Hello,

We are a small marine-electronics firm. We build survey craft to order for universities and dive teams. We need a small unmanned surface craft that follows a working diver, talks to him by sound and passes his position ashore. We expect to build three a year. It is a middle-priced product.

It works in the sea and in lakes, awash all day, so IP68. At most 1.2 m long, 0.4 m wide, 1 m high and 30 kg, ready to launch. A davit lifts it at two points, each good for 700 N.

It should run 11 hours at 0.75 m/s on one charge, drawing 75 W on average, and reach 1.5 m/s. We want 90 N of thrust and turning on the spot. Our chargers and spares are for 25.9 V lithium packs. Charging must not mean opening a dry space.

It carries a 2 kg payload amidships, with 12 V and data. Loaded, in fresh water, it must keep 1.5 kg of buoyancy in reserve. It must right itself with the power off.

We supply:
- the acoustic modem: 56 mm across, 79 mm long, two M4 threads 36 mm apart in its back. Its face looks straight down, at least 400 mm under water.
- the GNSS antenna: 196 mm across, 73 mm high, 5/8-11 UNC thread underneath. It sits at least 250 mm above the water.
- an EPIC computer board, 165 x 115 mm.

There is a diver underneath, so fingers must not reach turning blades. The crew must be able to stop the thrusters from outside while tracking goes on, and to see whether they are armed.

We have an ordinary general workshop for metal, sheet, plastics and printing. The usual outside firms do our castings, mouldings, extrusions, circuit boards, welding and coatings.

Regards

# The design

## What the diver and the davit ask for

The modem must be 400 mm deep and the antenna 250 mm high, on a craft under 1 m tall that rights itself. That calls for a tall, narrow body with its weight at the bottom.

- **Energy:** 11 h × 75 W = 825 Wh.
- **Thrust:** 45 N a side. With the thrusters 250 mm apart, opposed thrust gives 45 × 0.25 = 11 N·m of yaw.
- **Lift:** 700 N at either point.

## Two hulls, one above the other

| Choice | Weighed | Result |
|---|---|---|
| Hull | One hull of the same volume | At the same length it is 150 × √2 = 212 mm across. The modem needs a long leg. |
| | Two 150 mm hulls side by side | Without a leg, the modem face is less than 200 mm deep. |
| | **Two 150 mm hulls stacked, 315 mm apart** | Modem face 456 mm deep; batteries below, electronics above. |
| Steering | One propeller and a rudder | A rudder does little at rest over a diver. |
| | **Two fixed thrusters** | They turn the craft on the spot. |
| Link between hulls | Two wet cables | Four more wet connectors. |
| | **A dry tube** | Power and data stay inside. |
| Hull wall | Aluminium tube | Sheds heat better, but hides the armed lamp and any water. |
| | **Clear acrylic, 5 mm** | Both can be seen. |

Each hull shuts the sea out over the 684 mm between its end plates, or π × 0.75² × 6.84 = 12 dm³. The craft weighs 23.4 kg before ballast. Two brass blocks of 150 × 50 × 25 mm add 3.2 kg under the batteries, and two small steel bars on the lower rail trim it. The ballast is dead weight, accepted because it pulls the centre of mass down.

Foam fills most of the upper nose and tail. The lower cones flood.

## Sealing a tube that grows in the sun

Cast tube varies, so each end is bored to 141 mm for 40 mm. Each cap has two 3.5 mm O-rings in 2.7 mm of depth, a 23% squeeze.

The caps seat on the four rods of the inner rack, not on the acrylic. The tube is 1.5 mm short. Against aluminium it grows 645 × 47×10⁻⁶ × 50 = 1.5 mm in 50 K, so it stays unloaded up to there.

Relief valves open at 0.3 bar. The bow cap then pulls 0.03 × π × 70.5² = 470 N, or 117 N on each M4 screw.

The upper hull makes about 25 W. About 0.19 m² of its tube is wet, so the wall costs 25 × 0.005 / (0.19 × 0.19) = 3.5 K. A fan moves the heat from the computer to the wall. The air film inside and the sun on the clear tube add to this, and the computer's temperature has still to be worked out with them.

## A ladder that carries the lift

Two slotted rails and three posts join the hulls. Steel bands grip each hull 478 mm apart, over sponge, directly in line with the end posts. The lift therefore runs from the top ears through the bands, upper rail, posts and lower rail to the lower bands. The acrylic carries no tension, but the pulled bands squeeze it from the sides.

- Post screw, M5: 700 / 14.2 = 49 MPa.
- Top M6 bolt under a strap that fills the 24 mm gap: 700 × 24 / 8 = 2,100 N·mm, over 12.7 mm³ = 165 MPa.

The bands alone could let a hull slide or turn. A flat stay from the aft post therefore holds the conduit's foot on each hull.

## Thrusters

The thrust line is at z 272, within 5 mm of mid-height between the hulls. The duct tops are 134 mm under water.

A duct alone guards only the sides of the blades, so rounded bars 1.5 mm wide close both its ends. Rings printed into the inlet leave slots of at most 6 mm, 17 mm ahead of the blades. A grid screwed over the tail leaves 7.5 mm, 30 mm behind them, and comes off for the propeller. ISO 13857 asks for 10 mm behind slots of up to 6 mm, and 20 mm behind slots of up to 8 mm.

The bars stand in the jet with about 1,760 mm². At a drag coefficient of 0.7 they take ½ × 1025 × 3.4² × 0.00176 × 0.7 = 7 N a side, so each thruster must make 52 N to leave 45 N.

A jet through the ring between the 78 mm throat and the 22 mm hub needs √(52 / (1025 × 0.0044)) = 3.4 m/s, and ½ × 52 × 3.4 = 88 W. The motor gives 0.3 N·m at 4,500 rpm, or 141 W, so the propeller must be about 63% efficient. At the motor's peak of 0.4 N·m, or 188 W, 47% is enough. Its 50 mm pitch runs at 3.75 m/s. That suits direct drive, and there is no reducer.

| Link | Needs | Has |
|---|---|---|
| Motor | 0.19 N·m ideal | 0.3 rated, 0.4 peak |
| Drive pin, 2.5 mm | 0.4 / 0.00795 = 50 N a side | 10 MPa in shear |
| Bearings | 52 N either way | one 698 for each direction |
| Cross-arm plate | 11.25 / 0.048 = 234 N on each rail screw | M5, 16 MPa in shear |

Two lip seals in tandem, with grease between them, run on a chromed land.

## Power, stop and cables

Two 25.9 V, 18 Ah packs hold 932 Wh. Each has its own fuse and diode, so neither feeds the other. With 16 Ah packs, 829 / 75 = 11.05 h would leave nothing for ageing, and 0.3 V lost in a diode would make it 10.9 h. In a case of 180 × 102 × 62 mm, 18 Ah takes 410 Wh per litre, so the packs are ordered with cells built for energy and not for high current. Each weighs 2.8 kg, about 150 g more than one of 16 Ah, and the brass blocks are kept short to make up for it. The charging socket is in the side of the lower tail.

The thruster relays return through a magnetic switch under the top of the upper tube and through a watchdog. Either one drops the thrusters and leaves the computer running. A lamp beside the switch is lit while they are armed. The magnet that works the switch sits in a cup printed with the pennant staff, about 180 mm away from it. There its 10 × 5 mm disc puts at most 0.3 µT on the heading sensor, 640 mm off, which is under 1° of heading. It has no cord, on which it could swing against the switch. The cup opens downward and holds the key by friction alone, and a dropped key sinks, so the grip has to be tested by shaking; a turn of tape round the key tightens it.

The thruster cables leave the lower tail, clip along the lower rail and loop into the pods. The antenna lead runs down the clear mast beside the radio antenna.

## Pieces for three craft a year

Nothing here justifies tooling, so shapes come from stock, sheet or the printer.

| Pieces | Material | Process | What it asks of the shape |
|---|---|---|---|
| Hull tubes | acrylic | sawn, ends bored | lead-in for the O-rings |
| Caps, lids, feet, masthead | 6061 | turned, milled, hard anodised | round bodies; bare anode seats on bow caps and lids |
| Cones, ducts, guards, propellers | PA12 | powder printed | base down or axis upright |
| Nose and tail floats | foam | turned; the tail's also milled | round plugs |
| Rack rings; rods | acetal; 6061 | milled; turned | short rods that screw together |
| Decks, trays, shelf | 5052, 1.5 mm | laser, brake | simple flanges, clinch nuts |
| Rails, posts, cross-arm | 6063 profile | sawn, drilled | straight lengths |
| Bands | 316, 2.5 mm | laser, rolled, bent | constant 30 mm width |
| Thruster bodies; shafts | 6061; 316 | turned; also ground | bearings pass the stator bore |
| Mast; conduit | acrylic; PC | sawn, ends turned | a true seat at each end |
| Boards | FR4 | etched, placed | one outline, 150 × 72 |

Bought: packs, motors, drivers, bearings, seals, wet connectors, sensors, radio, receiver, valves, screws, a magnetic key and five zinc anodes.

## Building and opening it

The frame comes first, then the thrusters. Each rack is built and wired on its stern cap, and the tube slides over it. The lower hull is banded on, the conduit stands in its foot, and the upper hull comes down onto it. The trunk cables are coupled, the lids closed and a vacuum drawn as a leak test. Cones and pennant follow.

For service, two of a lid's own screws jack it out. The conduit has 9 mm of slide, so with its stay loosened either foot can clear its collar and a rack draws out aft.

## Check against the brief

| Target | Verdict |
|---|---|
| 1.2 × 0.4 × 1 m | Met: 1,058 over the pennant × 350 × 863 mm |
| 30 kg | Met: 23.4 + 3.4 of ballast and trim = 26.8 kg |
| 700 N lift points | To be tested: the bends at the band ears, and the acrylic that the bands squeeze, need a stress sum and a proof load |
| 11 h at 0.75 m/s, 75 W | To be tested: the 75 W, afloat with the guards on. By the sum, 932 Wh less 0.3 V in a diode leaves 921 / 75 = 12.3 h, and still 11 h when the packs have lost a tenth |
| 1.5 m/s, 90 N, turning on the spot | To be tested afloat with the guards on: 90 N takes propellers that are 63% efficient at the motors' rated torque, or 47% at their peak |
| 25.9 V, charging while closed | Met: two 7S packs, charged at 29.4 V through the capped wet-mate socket in the flooded tail |
| 2 kg payload, 12 V and data | Met: 12 V and data connectors wait in the upper tail, and each payload brings its own cables. Only 86 mm of rail is clear between the middle post and a trim bar |
| 1.5 kg reserve | Missed with mast and antenna dry: 20 mm of the upper hull show, which is 0.14 dm² × 6.84 dm = 0.96 dm³, or about 1.2 kg with its ends. The estimated 2 kg counts mast and antenna under water. Some 0.3 dm³ more foam must go between the hulls, and trim and righting be worked out again |
| Self-righting | To be tested: centre of mass an estimated 26 mm under the centre of buoyancy |
| Modem 400 mm deep | Met: 456 mm at the estimated waterline |
| Antenna 250 mm up | Met: about 310 mm, loaded in fresh water |
| Supplied modem, antenna, computer | Met: all on their own threads or holes, M4 at 36 mm, 5/8-11 UNC and 154.8 × 104.8 mm |
| IP68 | To be tested |
| Fingers kept from blades | Met: slots of at most 6 mm, 17 mm ahead of the blades, and 7.5 mm, 30 mm behind them |
| Outside stop, visible state | Stop met: the magnet for the stop is on the pennant staff; the cup's grip on it is to be tested. Lamp not shown: it sits at the edge of the aft band, and must be tried in sunlight and moved forward if the band hides it |
| Three a year | Met: no tooling |
| Middle price | Not costed |

design.py (build123d, millimetres) builds the pieces and their assembly, and ends with product, the parts list, where each made piece names the folder of its shop programs. Its other words: bodies: what moves as one, the first standing still; joins: how the copies of a body hold; joints: a tree, each at 0 in the pose drawn; cables: drawn only; order: each copy with the way it comes from, and how far; show: about six seconds of the product at work; yearly: how many are made in a year; spec: the ratings, loads, sizes and flows of such a product; drives: what moves each axis; tools: tool points with their payload; balances: it walks, flies, swims or balances. Part 1 of 4:

FILE: design.py
"""Autonomous surface vehicle: two stacked acrylic hulls on a ladder frame, two ducted thrusters and an antenna mast.

x runs aft from the nose tips, -y is port, z is up from the face of the acoustic modem. Round pieces are built about their own z.
"""
from math import acos, asin, atan, atan2, cos, degrees, hypot, pi, radians, sin, sqrt, tan

from build123d import *


# Hulls
HULL_R, FLANGE_SPAN = 75, 645
BORE_R = 70
TUBE_SEAT_R, TUBE_SEAT_LEN = 70.5, 40  # cast tube varies by lot, so its ends are bored to size for the O-rings
TUBE_LEAD, TUBE_LEAD_ANGLE = 3, 20
TUBE_PLAY = 1.5  # the caps seat on the rack rods, and the tube grows 0.9 more than these in the sun
TUBE_LEN = FLANGE_SPAN - TUBE_PLAY
NOSE_LEN, BOW_FLANGE, COLLAR_LEN, LID_FLANGE, TAIL_LEN = 127, 16, 74, 14, 159
LOWER_Z, HULL_PITCH = 110, 315
UPPER_Z = LOWER_Z + HULL_PITCH
TUBE_X = NOSE_LEN + BOW_FLANGE
COLLAR_X = TUBE_X + FLANGE_SPAN
LID_X = COLLAR_X + COLLAR_LEN
TAIL_X = LID_X + LID_FLANGE
EDGE = 0.5  # lead-in on bores and spigots

# Caps and lids
SPIGOT_R, SPIGOT_LEN, SPIGOT_LEAD = TUBE_SEAT_R - 0.15, 30, (0.7, 2.5)
HULL_GROOVES, HULL_GROOVE_W, HULL_GROOVE_R = (-22.5, -10), 4.7, TUBE_SEAT_R - 2.7  # static gland for 3.5 mm cord
PLATE_T, BOW_RECESS_R, BOW_RELIEF_W = 3, 65, 10
BOSS_R, BOSS_LEN = 7, 11  # on the dry side of bow caps and lids; its blind thread takes the anode's screw, or a puller
SEAT_R, SEAT_BORE_R, SEAT_LEN = 71.5, 67, 16  # the spigot that carries a cone
COLLAR_BORE_R, COLLAR_RELIEF_R, WEB_R, WEB_T = 62, 65, 52, 9
WAIST_R = 60  # leaves 3 mm of metal under the wet holes of the foot screws
POCKET_R, POCKET_END_R, POCKET_ANGLE, POCKET_SPAN = 72, 25, 50, (4, 59)  # lighten the collars
LID_PLUG_R, LID_PLUG_LEN, LID_RECESS_R, LID_LEDGE = 61.93, 11, 57, 5
LID_GROOVE, LID_GROOVE_W, LID_GROOVE_R = -7, 3.3, 60.05  # static gland for 2.5 mm cord
LID_SCREW_R, LID_SCREWS, LID_POCKET_D = 66.5, 4, 7.6
JACK_ANGLE = 22.5  # two of the lid's own screws jack it out of the collar
PORT_D, LID_PORT_PITCH, BOW_PORT_UP = 11.3, 44, 45  # for 7/16-20 UNF bulkhead connectors
BOW_SEAL_D, BOW_SEAL_T = 7.2, 1  # bonded seals under the heads keep the sea out of the rods' threads
MAST_ALONG, FLAT_UP, FLAT_LEN = 30, 70, 56
MAST_X = COLLAR_X + MAST_ALONG

# Cones
NOSE_TIP_R, TAIL_TIP_R = 36, 8
CONE_WALL, CONE_BORE_R = 2.5, 71.8
NOSE_SCREWS, TAIL_SCREWS = (0, 180, 270), (0, 90, 180, 270)
CONE_SCREW_AT, CONE_SPOT_R, CONE_SPOT_D = 10, 74, 8.2
FLOOD_D, FLOOD_AT, AIR_D, AIR_AT, FLOAT_AT = 8, 23, 2.5, 20, 30  # the cones flood up to the foam in the upper two
FLOAT_PLUG_R, FLOAT_PLUG_LEN = 63, 40  # the nose's foam reaches into the bow cap
FLOAT_POCKET, FLOAT_POCKET_UNDER, FLOAT_POCKET_R = (78, 36), 10, 9  # room in the tail's foam for the payload's cables
CABLE_HOLE_D, CABLE_HOLE_AT, TAIL_GROMMET_UP, TAIL_GROMMET_LEN = 24, 50, 45, 10  # the holes pass a wet-mate plug
MODEM_X, MODEM_R, MODEM_H, MODEM_SHOWS, MODEM_SCREW_PITCH = 77, 28, 79, 22, 36
MODEM_ROOF = 4
TAPE_W, TAPE_T = 19, 0.3

# Racks
RING_R, RING_IN_R, RING_T, LUG_R, WINDOW_FILLET = BORE_R - 0.5, 60, 8, 6, 2.75
RING_LEAD = 1.5  # leads the tube over the ring
BAR_UP, BAR_W, BAR_SCREW_PITCH = 22, 10, 60
SENSOR_D, SENSOR_LEN, REED_ANGLES, PROBE_ANGLE = 5, 25, (80, 100), 270  # M5 barrels
SENSOR_R = RING_IN_R + 4.5
ROD_D, ROD_PITCH = 8, (88, 78)
STUD_LEN, RELIEF_D, RELIEF_W, TOMMY_D, TOMMY_AT = 16, 3, 1.6, 2.5, 8
BAY_LEN, BAY_GAP = 192, 33
RACK_X = {UPPER_Z: 235, LOWER_Z: 215}
RACK_LEN = 4 * RING_T + 2 * BAY_LEN + BAY_GAP
BOW_ROD_LEN = {z: x - TUBE_X - SPIGOT_LEN for z, x in RACK_X.items()}
STERN_ROD_LEN = {z: COLLAR_X - SPIGOT_LEN - x - RACK_LEN for z, x in RACK_X.items()}
SHEET_T, SHEET_BEND = 1.5, 1.5
DECK_W, DECK_LEN, FLANGE_W, FLANGE_H, NUT_DOWN, SHEET_CORNER = 116, 184, 80, 19, 12, 3
DECK_UP = BAR_UP + NUT_DOWN
DECK_DOWN = NUT_DOWN - BAR_UP
DECK_WINDOW, DECK_WINDOW_PITCH, CLINCH_D = (52, 48, 6), 76, 4.2
BOARD_SIZE, BOARD_T, BOARD_CORNER, BOARD_HOLE_D, STANDOFF_LEN = (150, 72), 1.6, 3, 3.2, 8
BOARD_END_X, BOARD_MID_X, BOARD_HOLE_Y = 70, 10, 31
BOARD_HOLES = [(x, s * BOARD_HOLE_Y) for x in (-BOARD_END_X, BOARD_MID_X, BOARD_END_X) for s in (-1, 1)]
EPIC_SIZE, EPIC_PITCH = (165, 115), (154.8, 104.8)  # EPIC form factor
SHELF_LEN, AHRS_SIZE, AHRS_AT, AHRS_PITCH = 42, (30, 36, 12), 22, 28
SINK_SIZE, FAN_SIZE, FAN_PITCH = (84, 66, 16), (60, 60, 10), 50
PACK_SIZE, PACK_CORNER, TRAY_W, TRAY_H, TRAY_HOLE_PITCH = (180, 102, 62), 4, 108, 58, (76, 20)
COVER_H, COVER_TAB, COVER_NUT = 54, 13, 8
FACE_PAD, SIDE_PAD = (180, 98, 1), (182, 54, 2)  # a pack slides on slick sheet with 1 mm over it, and the cover squeezes it between foam
END_PAD, END_PAD_NOTCH, LEAD_SLOT = (100, 61, 4), 7.4, (77, 12)  # hard stops that keep a pack 1.5 off the tips of the ring screws
TAB_W, TAB_T, TAB_LEGS = 25, 0.3, (35, 45)
TRIM_SIZE, TRIM_PITCH = (150, 50, 25), 120

# Frame: 20 x 20 profile with 6 mm slots
PROFILE, PROFILE_CORNER, CORE_D = 20, 1.5, 4.2
SLOT_MOUTH, SLOT_LIP, SLOT_W, SLOT_SIDE, SLOT_DEEP = 6.2, 1.8, 11, 3.4, 6
STATION_X, STATION_PITCH, RAIL_OVERHANG, RAIL_OFF = 220, 478, 32, 90
STATIONS = (STATION_X, STATION_X + STATION_PITCH)
MID_X = STATION_X + STATION_PITCH / 2
RAIL_LEN = STATION_PITCH + 2 * RAIL_OVERHANG
RAIL_Z = (LOWER_Z + RAIL_OFF, UPPER_Z - RAIL_OFF)
POST_LEN, POST_THREAD = HULL_PITCH - 2 * RAIL_OFF - PROFILE, 13
POST_POCKET_D, POST_POCKET_DEEP = 10, 6.2  # the screw heads bear on the core of the rail
POSTS_X = (STATIONS[0], MID_X, STATIONS[1])
BRACKET_LEG, BRACKET_T, BRACKET_HOLE = 28, 3, 17
ARM_X, ARM_LEN = 525, 290
CROSS_T, CROSS_PITCH, CROSS_END_R = 5, 48, 10
ARM_Z = RAIL_Z[1] - PROFILE - CROSS_T
CLIP_X, CLIP_OUT, CLIP_UP, WET_CABLE_D, ANODE_X = (500, 640), 5, 15, 6, 300
BOLSTER_W, BOLSTER_LEN, BOLSTER_SQUEEZE = 36, 25, 0.5
BOLSTER_AT = {LOWER_Z: (-209, 0, 209), UPPER_Z: (-120, 120)}  # from the middle post
STAY_W, STAY_EYE_R, STAY_REACH = 24, 19.5, MAST_X - STATIONS[1]
FORK_W, FORK_LEN, TONGUE_DEEP, STAY_SCREW_AT, STAY_PLAY = 34, 28, 4, 21, 0.2
PAYLOAD_X = 515  # at the centre of flotation, so that a payload sinks the craft level
TRIM_BAR, TRIM_BAR_X, TRIM_POCKET_D = (70, 16, 12), (340, 590), 10.5  # they slide in the lower rail or come off, to trim the craft afloat

# Bands
BAND_W, BAND_T, BAND_BEND, BAND_FLAT = 30, 2.5, 2.5, 3
LINER_T, LINER_SQUEEZED, LINER_ANGLE = 2, 1.4, 330  # closed-cell sponge
SHIM_T, SHIM_H = 2, 18  # each shim that is left out closes a band by 0.6 on its diameter, for a thin tube or a set liner
EAR_GAP, SPACER_D, SPACER_WALL = PROFILE + 2 * SHIM_T, 10, 1.5
BAND_R, LINER_R = HULL_R + LINER_SQUEEZED, HULL_R - (LINER_T - LINER_SQUEEZED) / 2
EAR_TOP, EAR_CORNER, BOLT_PITCH = 99, 3, 15
EAR_BEND_X = EAR_GAP / 2 + BAND_T + BAND_BEND
EAR_BEND_R = BAND_R + BAND_T + BAND_BEND
BAND_START = degrees(asin(EAR_BEND_X / hypot(EAR_BEND_R, BAND_FLAT)) + atan(BAND_FLAT / EAR_BEND_R))
EAR_FOOT = EAR_BEND_R * cos(radians(BAND_START)) + BAND_FLAT * sin(radians(BAND_START))

# Thrusters
THRUSTER_X, THRUSTER_Y, THRUSTER_Z, THRUSTER_LEN = 482, 125, 272, 175
POD_R, POD_BORE_R, POD_PILOT_R, POD_PILOT_AT, POD_LEN = 22, 19, 19, 100, 114
END_FLANGE, END_LEN, END_PLUG_R, END_RECESS_R, END_RECESS_AT, END_BEVEL = 6, 22, 18.95, 13, 14, 3
END_GROOVE, END_GROOVE_W, END_GROOVE_R, END_SCREW_AT, END_SCREWS = 16, 2.7, 17.45, 10.5, (90, 210, 330)
MOUTH_R, END_PILOT_R, MOUTH_END = 19.5, 19.45, 13  # the O-ring passes the screw holes unsqueezed
GLAND_THREAD, GLAND_LEN, GLAND_ROOM_D, GLAND_GAP = 12, 7, 18, 0.8
CUP_R, CUP_FLOOR, CARRIER_END, DRIVER_SCREW_R, DRIVER_POST = 17, 39, 50, 14, 6
WIRE_R, WIRE_D, WIRE_SLOT_W, WIRE_SLOT_R, SOCKET_H = 15, 2, 8, 12.5, 6  # carrier and driver slide in past the three motor leads
STATOR_R, STATOR_BORE_R, STATOR_AT, STATOR_LEN, WINDING_R = 18, 10, 54, 38, 15
ROTOR_R, ROTOR_AT, ROTOR_LEN = 9.5, 59, 28
BEARING_BORE, BEARING_R, BEARING_W, BEARING_SPLIT_R, BEARING_RELIEF_R = 8, 9.5, 6, 5.75, 7.5  # 698: it passes the stator's bore, so the rotor draws out with both
BEARING_AT, BEARING_SEAT_R = (CARRIER_END - BEARING_W, 94), BEARING_R + 0.005  # H7: the outer rings slide, the inner ones are pressed on
WAVE_GAP = 0.6
SEAL_R, SEAL_W, SEAL_WEB, SHAFT_HOLE_R = 8, 7, 2, 5  # DIN 3760 lip seal 8 x 16 x 7
SEAL_BOSS_R, SEAL_BOSS_END, GREASE_GAP = 10, 119, 2  # two seals in tandem, packed with grease, on a hard-chromed land
JOURNAL_R, SHAFT_R, SHAFT_BODY_R, SHAFT_COLLAR_R, SHAFT_COLLAR_W = 4.004, 3.975, 4.98, 6, 3
PIN_D, PIN_HOLE_D, PIN_LEN, PIN_AT = 2.5, 2.55, 16, 130  # the pin slips in by hand, and the hub's closed slot keeps it
PROP_R, PROP_PITCH, BLADES, HUB_R, HUB_AT, HUB_LEN, HUB_GAP = 38, 50, 3, 11, 127, 24, 2
SHAFT_STEP, SHAFT_END, NUT_THREAD, NUT_RELIEF_R, PROP_WASHER_T = HUB_AT + HUB_LEN, 161, 5, 1.9, 1.2  # the nut draws its washer solid against the step
BLADE_SECTIONS = [(9, 16, 4), (18, 23, 3.4), (28, 27, 2.8), (35, 24, 2.2), (39, 18, 1.8)]  # radius, chord, thickness
DUCT_R, DUCT_THROAT_R, DUCT_AT, DUCT_LIP_R, DUCT_EXIT = 50, 39, 110, 3.5, (41.5, 45)
DUCT_THROAT, DUCT_SCREWS, DUCT_SCREW_R, DUCT_FLANGE = (132, 152), 4, 14.5, 4
STRUT, STRUT_ROOT, STRUT_TIP = (14, 3.6), (19.6, 108), (45.5, 119)
GUARD_BAR, GUARD_INLET, GUARD_OUTLET = (5, 1.5), (28.4, 35.7), (16, 25, 33.5)  # depth and width of the bars, and the radii of their rings: no slot is over 6 ahead of the blades, or 7.5 behind them
GUARD_INLET_AT, GUARD_R, GUARD_RIM, GUARD_T, GUARD_DISC_R = 114, 49, 8, 7, 8
GUARD_SCREW_AT = THRUSTER_LEN - GUARD_RIM / 2
SADDLE_W, SADDLE_LEN, SADDLE_GAP, SADDLE_BEVEL, STRAP_T, STRAP_EAR = 70, 25, 1, 8, 5, 8
STRAP_FILLET, STRAP_SPOT_D = 6.5, 7.6
SADDLE_TOP = ARM_Z - PROFILE / 2 - THRUSTER_Z
SADDLE_SCREWS, SADDLE_BOLT_PITCH, SADDLE_SEAT, SADDLE_POCKET_D = (60, 13), 30, 5, 10.5

# Mast and conduit
FOOT_R, FOOT_TOP_R, FOOT_H, FOOT_RIM, FOOT_FLOOR = 27, 18, 27, 2.5, 6
FOOT_SCREW_R, FOOT_SCREWS, SCALLOP_D = 22, 4, 9
PILOT_R, PILOT_LEN, FOOT_PORT_R, FOOT_GLAND_R, FOOT_GLAND_DEEP = 11.95, 3, 12, 14.7, 1.5
MAST_R, MAST_BORE_R, MAST_LEN, SOCKET_PLAY, SLEEVE_H = 15, 12, 265, 0.08, 19
TUBE_SKIM, AIR_HOLE_D, DIMPLE_D, DIMPLE_DEEP = 0.25, 2, 3.2, 1.75  # the ends of mast and conduit are turned to size
MAST_SEAT_R, SOCKET_DEEP = MAST_R - TUBE_SKIM, FOOT_H - FOOT_FLOOR
MAST_FOOT_Z = UPPER_Z + FLAT_UP
MAST_Z = MAST_FOOT_Z + FOOT_FLOOR
COAX_D, COAX_R, COAX_ANGLE = 4, 7.8, 30
CONDUIT_R, CONDUIT_BORE_R = 10, 8
NECK_R, NECK_TOP = 14, 37  # the neck of a conduit foot stands in the eye of a stay
CONDUIT_SEAT_R = CONDUIT_R - TUBE_SKIM
CONDUIT_PLAY = 9  # with its stay loose, either foot slides back this far and clears its collar, so that a rack draws out aft
CONDUIT_GROOVES, CONDUIT_GROOVE_W, CONDUIT_GROOVE_R = (17, 22), 2.7, CONDUIT_SEAT_R + 1.55
CONDUIT_LEN = HULL_PITCH - 2 * (FLAT_UP + FOOT_FLOOR) - CONDUIT_PLAY
HEAD_R, HEAD_H, HEAD_SOCKET, HEAD_ROOM_R, HEAD_ROOF = 18.5, 36, 16, 11, 2
HEAD_GROOVE, HEAD_GROOVE_W, HEAD_GROOVE_R = 10, 2, MAST_SEAT_R + 1.15
HEAD_Z = MAST_Z + MAST_LEN - HEAD_SOCKET
HEAD_SCREWS, HEAD_SCREW_UP, PLATE_SCREWS, PLATE_SCREW_R = range(COAX_ANGLE, 360, 90), 4, 6, 14.7
GROMMET_D, GROMMET_UP, RELIEF_HOLE_D, RELIEF_UP, VALVE_BAND = 5.5, 30.5, 2, 21, (7, 27, 0.9)
SAUCER_AHEAD, ANTENNA_PLATE_T, SAUCER_THREAD = 39, 4, 15.9  # 5/8-11 UNC
SAUCER_SOCKET, SAUCER_BOLT_LEN = 20, 22.2
SAUCER_Z = HEAD_Z + HEAD_H + ANTENNA_PLATE_T
SAUCER_R, SAUCER_H, SAUCER_RIM, TNC_AT = 98, 73, (42, 50), (36, -8, 20)
STAFF_W, STAFF_T, STAFF_LEN, STAFF_SLOT, PENNANT_Z = 16, 5, 118, 4, 691
KEY_D, KEY_LEN, KEY_AT, KEY_CUP_R, KEY_ROOF, KEY_DEEP = 12, 50, 9, 8, 4, 20  # the stop switch's magnet, far from the switches and the heading sensor
PENNANT_LEN, PENNANT_H, PENNANT_T = 213, 112, 1
TIE_W, TIE_T, TIE_PITCH, TIE_HOLE_D, TIE_HOLE_AT = 3.6, 1, 82, 4.5, 5

# Plugs on the two boards, from the board's centre
POWER_INLETS = {"aft pack": -14, "fore pack": 14}
POWER_OUTLETS = {"port": -20.5, "trunk": -8.5, "charge": 5.5, "starboard": 20.5}
POWER_SIGNALS = {"monitor": (-30, -9), "modem": (-30, 8), "trunk": (-20, 0), "port": (-10, -11), "leak": (-10, 0), "starboard": (-10, 11)}
CONVERTER_OUTLETS = {"computer": -20.5, "trunk": -7, "payload": 20.5}
CONVERTER_SIGNALS = {"trunk": (44, 4), "computer": (32, 14), "main": (44, -14), "lamp": (22, -4), "stop": (22, 6), "leak": (22, 16), "attitude": (-62, 0)}
PLUG_MOUTH, PLUG_TOP = 4.5, 7
# In-line plugs of the power and the data trunk, as (y, height over the hull's axis); they lie in the collars and pass the conduit
TRUNK_PLUG_D, TRUNK_PLUG_LEN, TRUNK_PLUG_X = 10, 50, COLLAR_X - 45
TRUNK_PLUGS = {LOWER_Z: ((-3.5, 26), (3.5, 42)), UPPER_Z: ((-3.5, -26), (3.5, -42))}

CLEARANCE = {2.5: 2.9, 3: 3.4, 4: 4.5, 5: 5.5, 6: 6.6}
PITCH = {2.5: 0.45, 3: 0.5, 4: 0.7, 5: 0.8, 6: 1, 12: 1.5}
# Blind threads: size, depth of thread, depth of drill
LID_THREAD, FOOT_THREAD, ROD_THREAD, SADDLE_THREAD, ANODE_THREAD = (4, 9, 12), (4, 7.4, 8.6), (4, 12, 15), (4, 10, 13), (5, 9, 10.5)
DUCT_THREAD, END_THREAD, DRIVER_THREAD, PLATE_THREAD = (3, 7.5, 9), (3, 6.5, 8), (2.5, 6, 7.5), (3, 7.5, 9)

ABOVE, BELOW = (Align.CENTER, Align.CENTER, Align.MIN), (Align.CENTER, Align.CENTER, Align.MAX)
UP, DOWN, AFT, FORE, PORT, STARBOARD = (0, 0, 1), (0, 0, -1), (1, 0, 0), (-1, 0, 0), (0, -1, 0), (0, 1, 0)


def polar(r, angle):
    return r * cos(radians(angle)), r * sin(radians(angle))


def circle_of(r, count, start=0):
    return [polar(r, start + k * 360 / count) for k in range(count)]


def grid_of(along, across):
    return [(i * along / 2, k * across / 2) for i in (-1, 1) for k in (-1, 1)]


def facing(point, way, x_dir=None):
    """A place whose z points the given way. Along the hulls, its y is up."""
    return Location(Plane(origin=point, x_dir=x_dir or {AFT: STARBOARD, FORE: PORT}.get(way, AFT), z_dir=way))


def radial(r, z, angles):
    """Places round z that point outward."""
    return [facing((*polar(r, a), z), (*polar(1, a), 0), UP) for a in angles]


def half_section(*points):
    """The outline of a round piece, as (radius, z)."""
    with BuildSketch(Plane.XZ) as outline:
        Polygon(*points, align=None)
    return outline.sketch


def groove(r0, r1, z, width):
    revolve(half_section((r0, z), (r1, z), (r1, z + width), (r0, z + width)), Axis.Z, mode=Mode.SUBTRACT)


def sink(d, deep):
    Cylinder(d / 2, deep, align=BELOW, mode=Mode.SUBTRACT)


def tap(size, deep, drilled):
    sink(size, deep)
    sink(size - PITCH[size], drilled)


def block(at, size):
    with Locations(at):
        Box(*size, align=ABOVE)


# ---------------------------------------------------------------- hulls

ROD_SPOTS = grid_of(*ROD_PITCH)
LID_PORTS = grid_of(LID_PORT_PITCH, LID_PORT_PITCH)
LID_SCREW_SPOTS = circle_of(LID_SCREW_R, LID_SCREWS, 45)
JACK_SPOTS = circle_of(LID_SCREW_R, 2, JACK_ANGLE)
FOOT_SCREW_SPOTS = circle_of(FOOT_SCREW_R, FOOT_SCREWS, 45)


def spigot_outline():
    lead_r, lead_z = SPIGOT_LEAD
    return [(SPIGOT_R - lead_r, -SPIGOT_LEN), (SPIGOT_R, lead_z - SPIGOT_LEN), (SPIGOT_R, 0), (HULL_R, 0)]


def seat_outline(flange):
    top = flange + SEAT_LEN
    return [(HULL_R, flange), (SEAT_R, flange), (SEAT_R, top - 2 * EDGE), (SEAT_R - 2 * EDGE, top)]


def boss_outline(face):
    return [(BOSS_R - EDGE, face - BOSS_LEN), (BOSS_R, face - BOSS_LEN + EDGE), (BOSS_R, face)]


TUBE_SEAT = [(TUBE_SEAT_R + TUBE_LEAD * tan(radians(TUBE_LEAD_ANGLE)), 0), (TUBE_SEAT_R, TUBE_LEAD), (TUBE_SEAT_R, TUBE_SEAT_LEN), (BORE_R, TUBE_SEAT_LEN)]


def make_hull_tube():
    with BuildPart() as tube:
        revolve(half_section((HULL_R, 0), *TUBE_SEAT, *[(r, TUBE_LEN - z) for r, z in TUBE_SEAT[::-1]], (HULL_R, TUBE_LEN)), Axis.Z)
    return tube.part


BOW_FLOOR = PLATE_T - SPIGOT_LEN
BOW_CAP_BORE = [(SEAT_BORE_R, BOW_FLANGE + SEAT_LEN), (SEAT_BORE_R, 0), (BOW_RECESS_R, 0), (BOW_RECESS_R, BOW_FLOOR)]


def make_bow_cap():
    with BuildPart() as cap:
        revolve(half_section((0, -SPIGOT_LEN - BOSS_LEN), *boss_outline(-SPIGOT_LEN), *spigot_outline(), *seat_outline(BOW_FLANGE), *BOW_CAP_BORE, (0, BOW_FLOOR)), Axis.Z)
        for z in HULL_GROOVES:
            groove(HULL_GROOVE_R, HULL_R, z, HULL_GROOVE_W)
        groove(BOW_RECESS_R, SEAT_R, PLATE_T, BOW_RELIEF_W)
        with Locations(Plane.XY.offset(BOW_FLOOR)):
            tap(*ANODE_THREAD)
            with Locations(*ROD_SPOTS):
                sink(CLEARANCE[4], PLATE_T)
            with Locations((0, BOW_PORT_UP)):
                sink(PORT_D, PLATE_T)
        with Locations(*radial(SEAT_R, BOW_FLANGE + CONE_SCREW_AT, NOSE_SCREWS)):
            sink(4, 2 * (SEAT_R - SEAT_BORE_R))
    return cap.part


WEB_FACE = WEB_T - SPIGOT_LEN
COLLAR_RELIEF = (WEB_FACE + 2, POCKET_SPAN[0] - WEB_FACE - 2)  # start and width; the grooving bar stays clear of the web
STERN_CAP_BORE = [(COLLAR_BORE_R + 0.6, COLLAR_LEN), (COLLAR_BORE_R, COLLAR_LEN - 2), (COLLAR_BORE_R, POCKET_SPAN[1]), (WAIST_R, POCKET_SPAN[1] - COLLAR_BORE_R + WAIST_R), (WAIST_R, WEB_FACE)]


def stern_cap(sides):
    """The collar and its plug in one. Each side (1 above, -1 below) has a flat and a port for a foot."""
    with BuildPart() as cap:
        revolve(half_section(*spigot_outline(), (HULL_R, COLLAR_LEN), *STERN_CAP_BORE, (WEB_R, WEB_FACE), (WEB_R, -SPIGOT_LEN)), Axis.Z)
        groove(WEB_R, COLLAR_RELIEF_R, *COLLAR_RELIEF)
        for z in HULL_GROOVES:
            groove(HULL_GROOVE_R, HULL_R, z, HULL_GROOVE_W)
        with Locations(*[facing((x, y, -SPIGOT_LEN), DOWN) for x, y in ROD_SPOTS]):
            sink(4, WEB_T)
        with Locations(*[(x, y, COLLAR_LEN) for x, y in LID_SCREW_SPOTS]):
            tap(*LID_THREAD)
        with Locations(*[facing((0, side * FLAT_UP, MAST_ALONG), (0, side, 0), UP) for side in sides]):
            Box(FLAT_LEN, HULL_R, HULL_R, align=ABOVE, mode=Mode.SUBTRACT)
            sink(2 * FOOT_PORT_R, FLAT_UP - WEB_R)
            sink(2 * FOOT_GLAND_R, FOOT_GLAND_DEEP)
            with Locations(*FOOT_SCREW_SPOTS):
                tap(*FOOT_THREAD)
        low, high = POCKET_SPAN
        with BuildSketch(Plane.XY.offset(low)):
            with BuildLine(mode=Mode.PRIVATE) as path:
                CenterArc((0, 0), POCKET_R - POCKET_END_R, -POCKET_ANGLE, 2 * POCKET_ANGLE)
            with PolarLocations(0, 2):
                SlotArc(path.edge(), 2 * POCKET_END_R)
        extrude(amount=high - low, mode=Mode.SUBTRACT)
    return cap.part


def make_upper_stern_cap():
    return stern_cap((1, -1))


def make_lower_stern_cap():
    return stern_cap((1,))


LID_FLOOR = PLATE_T - LID_PLUG_LEN
LID_PLUG = [(LID_PLUG_R - EDGE, -LID_PLUG_LEN), (LID_PLUG_R, 3 * EDGE - LID_PLUG_LEN), (LID_PLUG_R, 0), (HULL_R, 0)]
LID_BORE = [(SEAT_BORE_R, LID_FLANGE + SEAT_LEN), (SEAT_BORE_R, LID_LEDGE), (LID_RECESS_R, LID_LEDGE), (LID_RECESS_R, LID_FLOOR)]


def make_stern_lid():
    with BuildPart() as lid:
        revolve(half_section((0, -LID_PLUG_LEN - BOSS_LEN), *boss_outline(-LID_PLUG_LEN), *LID_PLUG, *seat_outline(LID_FLANGE), *LID_BORE, (0, LID_FLOOR)), Axis.Z)
        groove(LID_GROOVE_R, HULL_R, LID_GROOVE, LID_GROOVE_W)
        with Locations(Plane.XY.offset(LID_FLOOR)):
            tap(*ANODE_THREAD)
            with Locations(*LID_PORTS):
                sink(PORT_D, PLATE_T)
        for places, d in ((LID_SCREW_SPOTS, CLEARANCE[4]), (JACK_SPOTS, 4)):
            with Locations(*[(x, y, LID_FLANGE + SEAT_LEN) for x, y in places]):
                sink(LID_POCKET_D, LID_FLANGE + SEAT_LEN - LID_LEDGE)
                sink(d, LID_FLANGE + SEAT_LEN)
        with Locations(*radial(SEAT_R, LID_FLANGE + CONE_SCREW_AT, TAIL_SCREWS)):
            sink(4, 2 * (SEAT_R - SEAT_BORE_R))
    return lid.part


def ogive(length, tip_r, inset):
    """A tangent ogive with a round tip."""
    tip_z = length - tip_r
    rho = (tip_z ** 2 + HULL_R ** 2 - tip_r ** 2) / (2 * (HULL_R - tip_r))
    x, z = polar(tip_r - inset, degrees(atan2(tip_z, rho - HULL_R)))
    with BuildSketch(Plane.XZ) as outline:
        with BuildLine():
            TangentArc((HULL_R - inset, 0), (x, tip_z + z), tangent=(0, 1))
            TangentArc((0, length - inset), (x, tip_z + z), tangent=(1, 0))
            Polyline((0, length - inset), (0, 0), (HULL_R - inset, 0))
        make_face()
    return outline.sketch


def cone_inside(length, tip_r, start):
    with BuildPart() as inside:
        revolve(ogive(length, tip_r, CONE_WALL), Axis.Z)
        split(bisect_by=Plane.XY.offset(start))
    return inside.part


def cone(length, tip_r, screws):
    with BuildPart() as shell:
        revolve(ogive(length, tip_r, 0), Axis.Z)
        Cylinder(CONE_BORE_R, SEAT_LEN + 2 * EDGE, align=ABOVE, mode=Mode.SUBTRACT)
        add(cone_inside(length, tip_r, SEAT_LEN + 2 * EDGE), mode=Mode.SUBTRACT)
        with Locations(*radial(HULL_R + 1, CONE_SCREW_AT, screws)):
            sink(CONE_SPOT_D, HULL_R + 1 - CONE_SPOT_R)
            sink(CLEARANCE[4], HULL_R - SEAT_BORE_R)
        with Locations(*[facing((side * HULL_R / 2, -HULL_R, FLOOD_AT), PORT) for side in (-1, 1)]):
            sink(FLOOD_D, HULL_R)
        with Locations(facing((0, HULL_R, AIR_AT), STARBOARD)):
            sink(AIR_D, HULL_R)
    return shell.part


def make_nose_cone():
    return cone(NOSE_LEN, NOSE_TIP_R, NOSE_SCREWS)


def make_modem_nose():
    """The lower nose, with a well that the modem is screwed up into."""
    well = facing((0, -LOWER_Z, NOSE_LEN - MODEM_X), STARBOARD, AFT)
    with BuildPart() as nose:
        add(cone(NOSE_LEN, NOSE_TIP_R, NOSE_SCREWS))
        with Locations(well * Pos(0, 0, MODEM_H + MODEM_ROOF)):
            Cylinder(MODEM_R + CONE_WALL, MODEM_H + MODEM_ROOF - MODEM_SHOWS, align=BELOW)
            sink(CABLE_HOLE_D, MODEM_ROOF)
            with Locations((-MODEM_SCREW_PITCH / 2, 0), (MODEM_SCREW_PITCH / 2, 0)):
                sink(CLEARANCE[4], MODEM_ROOF)
                Cylinder(3, 2 * HULL_R, align=ABOVE, mode=Mode.SUBTRACT)  # the driver's way in
        with Locations(well * Pos(0, 0, MODEM_H)):
            sink(2 * MODEM_R + 0.6, MODEM_H)
    return nose.part


CABLE_HOLES, PAYLOAD_HOLES = ([facing((side * LID_PORT_PITCH / 2, up * TAIL_GROMMET_UP, CABLE_HOLE_AT), (0, up, 0)) for side in (-1, 1)] for up in (1, -1))
CHARGE_HOLE = facing((-TAIL_GROMMET_UP, 0, CABLE_HOLE_AT), FORE)


def collared_tail(holes):
    """A tail with collars that the plugs pass and that then take grommets."""
    with BuildPart() as collars:
        with Locations(*holes):
            Cylinder(CABLE_HOLE_D / 2 + CONE_WALL, HULL_R, align=ABOVE)
        revolve(ogive(TAIL_LEN, TAIL_TIP_R, 2 * EDGE), Axis.Z, mode=Mode.INTERSECT)
    with BuildPart() as tail:
        add([cone(TAIL_LEN, TAIL_TIP_R, TAIL_SCREWS), collars.part])
        with Locations(*holes):
            Cylinder(CABLE_HOLE_D / 2, HULL_R, align=ABOVE, mode=Mode.SUBTRACT)
    return tail.part


def make_tail_cone():
    """The payload's power and data cables leave underneath"""
    return collared_tail(PAYLOAD_HOLES)


def make_cable_tail():
    """The thrusters' cables leave on top. The charging socket sits in the port side"""
    return collared_tail([*CABLE_HOLES, CHARGE_HOLE])


def make_nose_float():
    """Closed-cell foam fills the upper cones"""
    with BuildPart() as foam:
        add(cone_inside(NOSE_LEN, NOSE_TIP_R, FLOAT_AT))
        with Locations((0, 0, FLOAT_AT)):
            Cylinder(FLOAT_PLUG_R, FLOAT_PLUG_LEN, align=BELOW)
    return foam.part


def make_tail_float():
    with BuildPart() as foam:
        add(cone_inside(TAIL_LEN, TAIL_TIP_R, FLOAT_AT))
        with BuildSketch(Plane.XY.offset(FLOAT_AT)):
            with Locations((0, -FLOAT_POCKET_UNDER)):
                RectangleRounded(FLOAT_POCKET[0], HULL_R, FLOAT_POCKET_R, align=(Align.CENTER, Align.MAX))
        extrude(amount=FLOAT_POCKET[1], mode=Mode.SUBTRACT)
    return foam.part


# ---------------------------------------------------------------- racks

BAR_SPOTS = grid_of(BAR_SCREW_PITCH, 2 * BAR_UP) + grid_of(TRAY_W - 2 * COVER_NUT, 2 * BAR_UP)
SENSOR_SPOTS = [polar(SENSOR_R, a) for a in (*REED_ANGLES, PROBE_ANGLE)]


def ring_windows():
    with BuildSketch() as windows:
        Circle(RING_IN_R)
        with Locations((0, -BAR_UP), (0, BAR_UP)):
            Rectangle(2 * RING_R, BAR_W, mode=Mode.SUBTRACT)
        with Locations(*ROD_SPOTS):
            Circle(LUG_R, mode=Mode.SUBTRACT)
        fillet([v for v in windows.vertices() if abs(v.Y) > 1 and abs(hypot(v.X, v.Y) - RING_IN_R) < 0.01], WINDOW_FILLET)
    return windows.sketch


def make_rack_ring():
    with BuildPart() as ring:
        Cylinder(RING_R, RING_T, align=ABOVE)
        chamfer(ring.edges().sort_by(Axis.Z)[0], RING_LEAD)
        extrude(ring_windows(), RING_T, dir=UP, mode=Mode.SUBTRACT)
        for spots, d in ((ROD_SPOTS, CLEARANCE[4]), (BAR_SPOTS, CLEARANCE[3]), (SENSOR_SPOTS, SENSOR_D)):
            with Locations(*spots):
                Hole(d / 2)
    return ring.part


def rack_rod(length, stud=STUD_LEN):
    """Tapped M4 at the bow end, with an M4 stud at the other that goes through a ring into the next rod."""
    with BuildPart() as rod:
        revolve(half_section((0, 0), (ROD_D / 2, 0), (ROD_D / 2, length), (2, length), (2, length + stud - EDGE), (2 - EDGE, length + stud), (0, length + stud)), Axis.Z)
        groove(RELIEF_D / 2, ROD_D, length, RELIEF_W)
        with Locations(facing((0, 0, 0), DOWN)):
            tap(*ROD_THREAD)
        with Locations(facing((ROD_D / 2, 0, length - TOMMY_AT), AFT)):
            sink(TOMMY_D, ROD_D)
    return rod.part


def make_bay_rod():
    return rack_rod(BAY_LEN)


def make_gap_rod():
    return rack_rod(BAY_GAP)


def make_upper_bow_rod():
    return rack_rod(BOW_ROD_LEN[UPPER_Z])


def make_lower_bow_rod():
    return rack_rod(BOW_ROD_LEN[LOWER_Z])


def make_upper_stern_rod():
    return rack_rod(STERN_ROD_LEN[UPPER_Z], WEB_T)


def make_lower_stern_rod():
    return rack_rod(STERN_ROD_LEN[LOWER_Z], WEB_T)


def flange(root, reach, width, height):
    """A flange on a sheet whose outer face is z = 0: it runs on from x = root, and folds down with its outer face at x = reach."""
    outer = SHEET_BEND + SHEET_T
    with BuildPart() as bent:
        with BuildSketch(Plane.XZ) as section:
            Polygon((root, 0), (root, -SHEET_T), (reach - SHEET_T, -SHEET_T), (reach - SHEET_T, -height), (reach, -height), (reach, 0), align=None)
            fillet(section.vertices().sort_by_distance((reach, 0, 0))[0], outer)
            fillet(section.vertices().sort_by_distance((reach - SHEET_T, -SHEET_T, 0))[0], SHEET_BEND)
        extrude(amount=width / 2, both=True)
        fillet(bent.edges().filter_by(Axis.X).group_by(Axis.Z)[0], SHEET_CORNER)
    return bent.part


def nut_holes(reach):
    with Locations(*[facing((reach, side * BAR_SCREW_PITCH / 2, -NUT_DOWN), (reach / abs(reach), 0, 0)) for side in (-1, 1)]):
        sink(CLINCH_D, SHEET_T)


DECK_HOLES = grid_of(2 * BOARD_END_X, 2 * BOARD_HOLE_Y) + grid_of(2 * BOARD_MID_X, 2 * BOARD_HOLE_Y) + grid_of(*EPIC_PITCH)


def make_deck():
    with BuildPart() as deck:
        with BuildSketch():
            RectangleRounded(DECK_LEN, DECK_W, SHEET_CORNER)
            with GridLocations(DECK_WINDOW_PITCH, 0, 2, 1):
                RectangleRounded(*DECK_WINDOW, mode=Mode.SUBTRACT)
            with Locations(*DECK_HOLES):
                Circle(CLINCH_D / 2, mode=Mode.SUBTRACT)
        extrude(amount=-SHEET_T)
        with PolarLocations(0, 2):
            add(flange(DECK_LEN / 2 - SHEET_CORNER, BAY_LEN / 2, FLANGE_W, FLANGE_H))
        for end in (-1, 1):
            nut_holes(end * BAY_LEN / 2)
    return deck.part


TRAY_FLOOR_W = TRAY_W - 2 * (SHEET_BEND + SHEET_T) - 2
COVER_NUTS = [facing((end * BAY_LEN / 2, side * BAR_UP, -COVER_NUT), (end, 0, 0)) for end in (1, -1) for side in (-1, 1)]


def make_battery_tray():
    """Built floor uppermost, like a deck. One side is open, so that the pack slides out between the rods."""
    with BuildPart() as tray:
        Box(DECK_LEN, TRAY_FLOOR_W, SHEET_T, align=BELOW)
        fillet(tray.edges().filter_by(Axis.Z).group_by(Axis.Y)[-1], SHEET_CORNER)
        with PolarLocations(0, 2):
            add(flange(DECK_LEN / 2 - SHEET_CORNER, BAY_LEN / 2, FLANGE_W, FLANGE_H))
        with PolarLocations(0, 1, 270):
            add(flange(TRAY_FLOOR_W / 2 - SHEET_CORNER, TRAY_W / 2, DECK_LEN, TRAY_H))
        with GridLocations(TRIM_PITCH, 0, 2, 1):
            sink(5, SHEET_T)
        with Locations(facing((0, -TRAY_W / 2, -DECK_UP), PORT)):
            with GridLocations(*TRAY_HOLE_PITCH, 3, 2):
                sink(CLEARANCE[3], SHEET_T)
        for end in (-1, 1):
            nut_holes(end * BAY_LEN / 2)
    return tray.part


def make_tray_cover():
    with BuildPart() as cover:
        Box(DECK_LEN, COVER_H, SHEET_T, align=BELOW)
        with PolarLocations(0, 2):
            add(flange(DECK_LEN / 2 - SHEET_CORNER, BAY_LEN / 2, COVER_H, COVER_TAB))
        with Locations(*COVER_NUTS):
            sink(CLINCH_D, SHEET_T)
    return cover.part


def make_sensor_shelf():
    with BuildPart() as shelf:
        add(flange(-SHELF_LEN, 0, FLANGE_W, FLANGE_H))
        fillet(shelf.edges().filter_by(Axis.Z).group_by(Axis.X)[0], SHEET_CORNER)
        with Locations((-AHRS_AT, -AHRS_PITCH / 2), (-AHRS_AT, AHRS_PITCH / 2)):
            sink(CLEARANCE[3], SHEET_T)
        with Locations(*[facing((0, side * BAR_SCREW_PITCH / 2, -NUT_DOWN), AFT) for side in (-1, 1)]):
            sink(CLINCH_D, SHEET_T)
    return shelf.part


def pad(length, width, thick):
    with BuildPart() as foam:
        with BuildSketch():
            RectangleRounded(length, width, SHEET_CORNER)
        extrude(amount=thick)
    return foam.part


def make_face_pad():
    return pad(*FACE_PAD)


def make_side_pad():
    return pad(*SIDE_PAD)


def make_end_pad():
    """Notched for the clinch nuts of deck, tray and cover, and slotted toward the open side for the pack's leads."""
    width, height, thick = END_PAD
    with BuildPart() as stop:
        with BuildSketch():
            RectangleRounded(width, height, SHEET_CORNER)
            with GridLocations(BAR_SCREW_PITCH, height, 2, 2):
                SlotCenterToCenter(height - 2 * BAR_UP, END_PAD_NOTCH, rotation=90, mode=Mode.SUBTRACT)
            with Locations((width / 2, 0)):
                SlotOverall(2 * LEAD_SLOT[0], LEAD_SLOT[1], mode=Mode.SUBTRACT)
                with GridLocations(0, 2 * BAR_UP, 1, 2):
                    SlotCenterToCenter(width - TRAY_W + 2 * COVER_NUT, END_PAD_NOTCH, mode=Mode.SUBTRACT)
        extrude(amount=thick)
    return stop.part


def make_trim_weight():
    with BuildPart() as weight:
        Box(*TRIM_SIZE, align=BELOW)
        with GridLocations(TRIM_PITCH, 0, 2, 1):
            Hole(CLEARANCE[5] / 2)
    return weight.part


def bare_board(size, holes):
    with BuildPart() as board:
        with BuildSketch():
            RectangleRounded(*size, BOARD_CORNER)
            with Locations(*holes):
                Circle(BOARD_HOLE_D / 2, mode=Mode.SUBTRACT)
        extrude(amount=BOARD_T)
    return board.part


def make_power_board():
    return bare_board(BOARD_SIZE, BOARD_HOLES)


def make_converter_board():
    return bare_board(BOARD_SIZE, BOARD_HOLES)


# ---------------------------------------------------------------- frame and bands

def profile_points():
    """The outline of the slotted profile, as (x, y, corner radius)."""
    half = PROFILE / 2
    slot = [(half, SLOT_MOUTH / 2), (half - SLOT_LIP, SLOT_MOUTH / 2), (half - SLOT_LIP, SLOT_W / 2), (half - SLOT_SIDE, SLOT_W / 2), (half - SLOT_DEEP, SLOT_W / 2 - SLOT_DEEP + SLOT_SIDE)]
    side = [(x, -y, 0) for x, y in slot] + [(x, y, 0) for x, y in slot[::-1]] + [(half, half, PROFILE_CORNER)]
    return [(x * c - y * s, x * s + y * c, r) for c, s in ((1, 0), (0, 1), (-1, 0), (0, -1)) for x, y, r in side]


def profile(length):
    with BuildPart() as bar:
        with BuildSketch() as section:
            Polygon(*[p[:2] for p in profile_points()], align=None)
            fillet(section.vertices().sort_by_distance((0, 0, 0))[-4:], PROFILE_CORNER)
            Circle(CORE_D / 2, mode=Mode.SUBTRACT)
        extrude(amount=length / 2, both=True)
    return bar.part


RAIL_HOLES = [a + b for a, b in grid_of(STATION_PITCH, BOLT_PITCH)]
RAIL_POST_HOLES = [facing((0, PROFILE / 2, x - MID_X), STARBOARD) for x in POSTS_X]
POST_ENDS = [facing((0, 0, end * POST_LEN / 2), (0, 0, end)) for end in (-1, 1)]


def make_rail():
    with BuildPart() as rail:
        add(profile(RAIL_LEN))
        with Locations(*[facing((PROFILE / 2, 0, z), AFT) for z in RAIL_HOLES]):
            sink(CLEARANCE[6], PROFILE)
        with Locations(*RAIL_POST_HOLES):
            sink(POST_POCKET_D, POST_POCKET_DEEP)
            sink(CLEARANCE[5], PROFILE)
    return rail.part


def make_post():
    with BuildPart() as post:
        add(profile(POST_LEN))
        with Locations(*POST_ENDS):
            sink(5, POST_THREAD)  # M5 in the core
    return post.part


def make_cross_arm():
    return profile(ARM_LEN)


CROSS_SPOTS = circle_of(CROSS_PITCH / 2, 4)


def make_cross_plate():
    side = CROSS_PITCH / sqrt(2) + 2 * CROSS_END_R
    with BuildPart() as plate:
        with BuildSketch():
            RectangleRounded(side, side, CROSS_END_R, rotation=45)
            with Locations(*CROSS_SPOTS):
                Circle(CLEARANCE[5] / 2, mode=Mode.SUBTRACT)
        extrude(amount=CROSS_T)
    return plate.part


def make_stay():
    """Ties a hull to the frame, along and about its axis: the eye holds a conduit foot, and the fork's tongues stand in the slots of the aft post."""
    tongue_w, gap = SLOT_MOUTH - 2 * STAY_PLAY, PROFILE + 2 * STAY_PLAY
    from_tip = (Align.MIN, Align.CENTER)
    with BuildPart() as stay:
        with BuildSketch():
            Rectangle(STAY_REACH, STAY_W, align=from_tip)
            with Locations((-tongue_w / 2, 0)):
                RectangleRounded(FORK_LEN, FORK_W, SHEET_CORNER, align=from_tip)
            Rectangle(gap, gap, mode=Mode.SUBTRACT)
            with GridLocations(0, gap - TONGUE_DEEP, 1, 2):
                Rectangle(tongue_w, TONGUE_DEEP)
            with Locations((STAY_SCREW_AT, 0)):
                Circle(CLEARANCE[5] / 2, mode=Mode.SUBTRACT)
            with Locations((STAY_REACH, 0)):
                Circle(STAY_EYE_R)
                Circle(NECK_R + STAY_PLAY, mode=Mode.SUBTRACT)
        extrude(amount=CROSS_T)
    return stay.part


def make_bolster():
    """Firm foam that straddles a rail and beds the tube; the hull's axis is z."""
    with BuildPart() as bolster:
        with BuildSketch():
            Rectangle(BOLSTER_W, RAIL_OFF, align=(Align.CENTER, Align.MIN))
            Circle(HULL_R - BOLSTER_SQUEEZE, mode=Mode.SUBTRACT)
            with Locations((0, RAIL_OFF)):
                Rectangle(PROFILE, PROFILE, mode=Mode.SUBTRACT)
        extrude(amount=BOLSTER_LEN)
    return bolster.part


def make_trim_bar():
    with BuildPart() as bar:
        Box(*TRIM_BAR, align=ABOVE)
        with Locations((0, 0, TRIM_BAR[2])):
            CounterBoreHole(CLEARANCE[5] / 2, TRIM_POCKET_D / 2, TRIM_BAR[2] - CROSS_T)
    return bar.part


def band_face(r, whole):
    """One face of a band, r from the hull's axis, from the tip of one ear to the tip of the other."""
    other = (lambda p: (-p[0], p[1])) if whole else (lambda p: (p[0], -p[1]))
    ear_x, leaves, onward = EAR_BEND_X - EAR_BEND_R + r, polar(r, 90 - BAND_START), polar(BAND_FLAT, -BAND_START)
    tip, foot, knee = (ear_x, EAR_TOP), (ear_x, EAR_FOOT), (leaves[0] - onward[0], leaves[1] - onward[1])
    with BuildLine() as face:
        for side in (tuple, other):
            Line(side(tip), side(foot))
            TangentArc(side(foot), side(knee), tangent=side((0, -1)))
            Line(side(knee), side(leaves))
        ThreePointArc(leaves, (0, -r) if whole else (r, 0), other(leaves))
    return face.line, (tip, other(tip))


def band(whole):
    (inner, inner_tips), (outer, outer_tips) = band_face(BAND_R, whole), band_face(BAND_R + BAND_T, whole)
    with BuildPart() as strip:
        with BuildSketch():
            with BuildLine():
                add([inner, outer])
                for ends in zip(inner_tips, outer_tips):
                    Line(*ends)
            make_face()
        extrude(amount=BAND_W / 2, both=True)
        fillet([e for e in strip.edges().filter_by(Axis.X) if abs(e.center().Y) > EAR_TOP - 0.1], EAR_CORNER)
        with Locations(*[facing((0, y, z), AFT) for y, z in grid_of(2 * RAIL_OFF, BOLT_PITCH)]):
            Hole(CLEARANCE[6] / 2)
    return strip.part


def make_half_band():
    return band(False)


def make_lower_band():
    return band(True)


def make_band_shim():
    with BuildPart() as shim:
        with BuildSketch():
            RectangleRounded(BAND_W, SHIM_H, EAR_CORNER)
            with GridLocations(BOLT_PITCH, 0, 2, 1):
                Circle(CLEARANCE[6] / 2, mode=Mode.SUBTRACT)
        extrude(amount=SHIM_T)
    return shim.part


def make_band_spacer():
    """The top ears draw up solid on it, and it takes the lifting strap."""
    with BuildPart() as spacer:
        with BuildSketch():
            Circle(SPACER_D / 2)
            Circle(SPACER_D / 2 - SPACER_WALL, mode=Mode.SUBTRACT)
        extrude(amount=EAR_GAP)
    return spacer.part

def make_liner():
    with BuildPart() as liner:
        with BuildSketch(Plane.XZ.rotated((0, 0, 270 - LINER_ANGLE / 2))):
            with Locations((LINER_R + LINER_T / 2, 0)):
                Rectangle(LINER_T, BAND_W)
        revolve(axis=Axis.Z, revolution_arc=LINER_ANGLE)
    return liner.part


SADDLE_SPOTS = grid_of(*SADDLE_SCREWS)


def saddle_outline():
    w = SADDLE_W / 2
    with BuildSketch() as outline:
        Polygon((-w, SADDLE_GAP), (w, SADDLE_GAP), (w, SADDLE_TOP - SADDLE_BEVEL), (w - SADDLE_BEVEL, SADDLE_TOP), (SADDLE_BEVEL - w, SADDLE_TOP), (-w, SADDLE_TOP - SADDLE_BEVEL), align=None)
        Circle(POD_R, mode=Mode.SUBTRACT)
    return outline.sketch


def make_saddle():
    with BuildPart() as saddle:
        extrude(saddle_outline(), SADDLE_LEN / 2, both=True)
        with Locations(*[facing((x, SADDLE_GAP, z), PORT) for x, z in SADDLE_SPOTS]):
            tap(*SADDLE_THREAD)
        with Locations(*[facing((side * SADDLE_BOLT_PITCH / 2, 0, 0), PORT) for side in (-1, 1)]):
            sink(SADDLE_POCKET_D, SADDLE_TOP - SADDLE_SEAT)
            sink(CLEARANCE[5], SADDLE_TOP)
    return saddle.part


def strap_outline():
    with BuildSketch() as outline:
        Circle(POD_R + STRAP_T)
        Rectangle(SADDLE_W, 2 * (SADDLE_GAP + STRAP_EAR))
        Circle(POD_R, mode=Mode.SUBTRACT)
        with Locations((0, -SADDLE_GAP)):
            Rectangle(2 * SADDLE_W, SADDLE_W, align=(Align.CENTER, Align.MIN), mode=Mode.SUBTRACT)
        fillet([v for v in outline.vertices() if abs(v.Y + SADDLE_GAP + STRAP_EAR) < 0.01 and abs(v.X) < SADDLE_W / 2 - 1], STRAP_FILLET)
    return outline.sketch


def make_saddle_strap():
    with BuildPart() as strap:
        extrude(strap_outline(), SADDLE_LEN / 2, both=True)
        with Locations(*[facing((x, -SADDLE_GAP - STRAP_EAR + EDGE, z), PORT) for x, z in SADDLE_SPOTS]):
            sink(CLEARANCE[4], STRAP_EAR)
            Cylinder(STRAP_SPOT_D / 2, POD_R, align=ABOVE, mode=Mode.SUBTRACT)
    return strap.part


# ---------------------------------------------------------------- thrusters

STATOR_END, SEAT_FLOOR = STATOR_AT + STATOR_LEN, BEARING_AT[1] + BEARING_W + WAVE_GAP
SEAL_AT = SEAL_BOSS_END - 2 * SEAL_W - GREASE_GAP
POD_OUTSIDE = [(POD_R, END_FLANGE), (POD_R, POD_PILOT_AT), (POD_PILOT_R, POD_PILOT_AT), (POD_PILOT_R, POD_LEN - EDGE), (POD_PILOT_R - EDGE, POD_LEN),
               (SEAL_BOSS_R, POD_LEN), (SEAL_BOSS_R, SEAL_BOSS_END - EDGE), (SEAL_BOSS_R - EDGE, SEAL_BOSS_END)]
POD_MOUTH = [(MOUTH_R + EDGE, END_FLANGE), (MOUTH_R, END_FLANGE + EDGE), (MOUTH_R, MOUTH_END + EDGE), (POD_BORE_R, MOUTH_END + 4 * EDGE)]
POD_BORE = [*POD_MOUTH, (POD_BORE_R, CARRIER_END), (STATOR_R + EDGE, CARRIER_END), (STATOR_R, CARRIER_END + EDGE),
            (STATOR_R, STATOR_END), (WINDING_R, STATOR_END), (WINDING_R, BEARING_AT[1]), (BEARING_R + EDGE, BEARING_AT[1]), (BEARING_SEAT_R, BEARING_AT[1] + EDGE),
            (BEARING_SEAT_R, SEAT_FLOOR), (BEARING_RELIEF_R, SEAT_FLOOR)]
SEAL_SEAT = [(SEAL_R + EDGE, SEAL_BOSS_END), (SEAL_R, SEAL_BOSS_END - 2 * EDGE), (SEAL_R, SEAL_AT), (SHAFT_HOLE_R, SEAL_AT)]
DUCT_SCREW_SPOTS = circle_of(DUCT_SCREW_R, DUCT_SCREWS, 45)


def make_thruster_housing():
    web = [(SHAFT_HOLE_R, SEAL_AT - SEAL_WEB), (BEARING_RELIEF_R, SEAL_AT - SEAL_WEB)]
    with BuildPart() as housing:
        revolve(half_section(*POD_OUTSIDE, *SEAL_SEAT, *web, *POD_BORE[::-1]), Axis.Z)
        with Locations(*radial(POD_R, END_SCREW_AT, END_SCREWS)):
            sink(CLEARANCE[3], POD_R / 2)
        with Locations(*[(x, y, POD_LEN) for x, y in DUCT_SCREW_SPOTS]):
            tap(*DUCT_THREAD)
    return housing.part


END_NOSE = [(POD_R - END_BEVEL, 0), (POD_R, END_BEVEL)]
END_PLUG = [(END_PLUG_R - EDGE, END_LEN), (END_PLUG_R, END_LEN - 2 * EDGE), (END_PLUG_R, MOUTH_END + EDGE), (END_PILOT_R, MOUTH_END), (END_PILOT_R, END_FLANGE), (POD_R, END_FLANGE)]


def make_thruster_end_cap():
    with BuildPart() as cap:
        revolve(half_section((0, 0), *END_NOSE, *END_PLUG[::-1], (0, END_LEN)), Axis.Z)
        groove(END_GROOVE_R, POD_R, END_GROOVE, END_GROOVE_W)
        with Locations((0, 0, END_LEN)):
            sink(2 * END_RECESS_R, END_LEN - END_RECESS_AT)
            sink(GLAND_ROOM_D, END_LEN - GLAND_LEN)
            sink(GLAND_THREAD, END_LEN)  # M12 x 1.5 for the cable gland
        with Locations(*radial(END_PILOT_R, END_SCREW_AT, END_SCREWS)):
            tap(*END_THREAD)
    return cap.part


CARRIER_R = POD_BORE_R - 0.02
CARRIER_SEAT = [(BEARING_R + EDGE, CARRIER_END), (BEARING_SEAT_R, CARRIER_END - EDGE), (BEARING_SEAT_R, BEARING_AT[0]), (BEARING_RELIEF_R, BEARING_AT[0])]
DRIVER_SPOTS = circle_of(DRIVER_SCREW_R, 2)


def make_bearing_carrier():
    with BuildPart() as carrier:
        revolve(half_section((CUP_R, END_LEN), (CARRIER_R, END_LEN), (CARRIER_R, CARRIER_END - EDGE), (CARRIER_R - EDGE, CARRIER_END), *CARRIER_SEAT,
                             (BEARING_RELIEF_R, CUP_FLOOR), (CUP_R, CUP_FLOOR)), Axis.Z)
        with Locations(facing((0, 0, CUP_FLOOR), DOWN, AFT)):
            with Locations(*DRIVER_SPOTS):
                tap(*DRIVER_THREAD)
        with Locations((0, WIRE_SLOT_R)):
            Box(WIRE_SLOT_W, POD_R, CARRIER_END, align=(Align.CENTER, Align.MIN, Align.MIN), mode=Mode.SUBTRACT)
    return carrier.part


SHAFT_COLLAR_AT = ROTOR_AT + ROTOR_LEN
SHAFT_FORE = [(JOURNAL_R - EDGE, BEARING_AT[0]), (JOURNAL_R, BEARING_AT[0] + EDGE), (JOURNAL_R, CARRIER_END), (SHAFT_BODY_R, CARRIER_END), (SHAFT_BODY_R, SHAFT_COLLAR_AT), (SHAFT_COLLAR_R, SHAFT_COLLAR_AT)]
SHAFT_AFT = [(NUT_THREAD / 2 - EDGE, SHAFT_END), (NUT_THREAD / 2, SHAFT_END - EDGE), (NUT_THREAD / 2, SHAFT_STEP), (SHAFT_R - EDGE, SHAFT_STEP), (SHAFT_R, SHAFT_STEP - 3 * EDGE), (SHAFT_R, SEAL_AT - SEAL_WEB),
             (JOURNAL_R, SEAL_AT - SEAL_WEB), (JOURNAL_R, BEARING_AT[1]), (SHAFT_BODY_R, BEARING_AT[1]), (SHAFT_BODY_R, SHAFT_COLLAR_AT + SHAFT_COLLAR_W), (SHAFT_COLLAR_R, SHAFT_COLLAR_AT + SHAFT_COLLAR_W)]
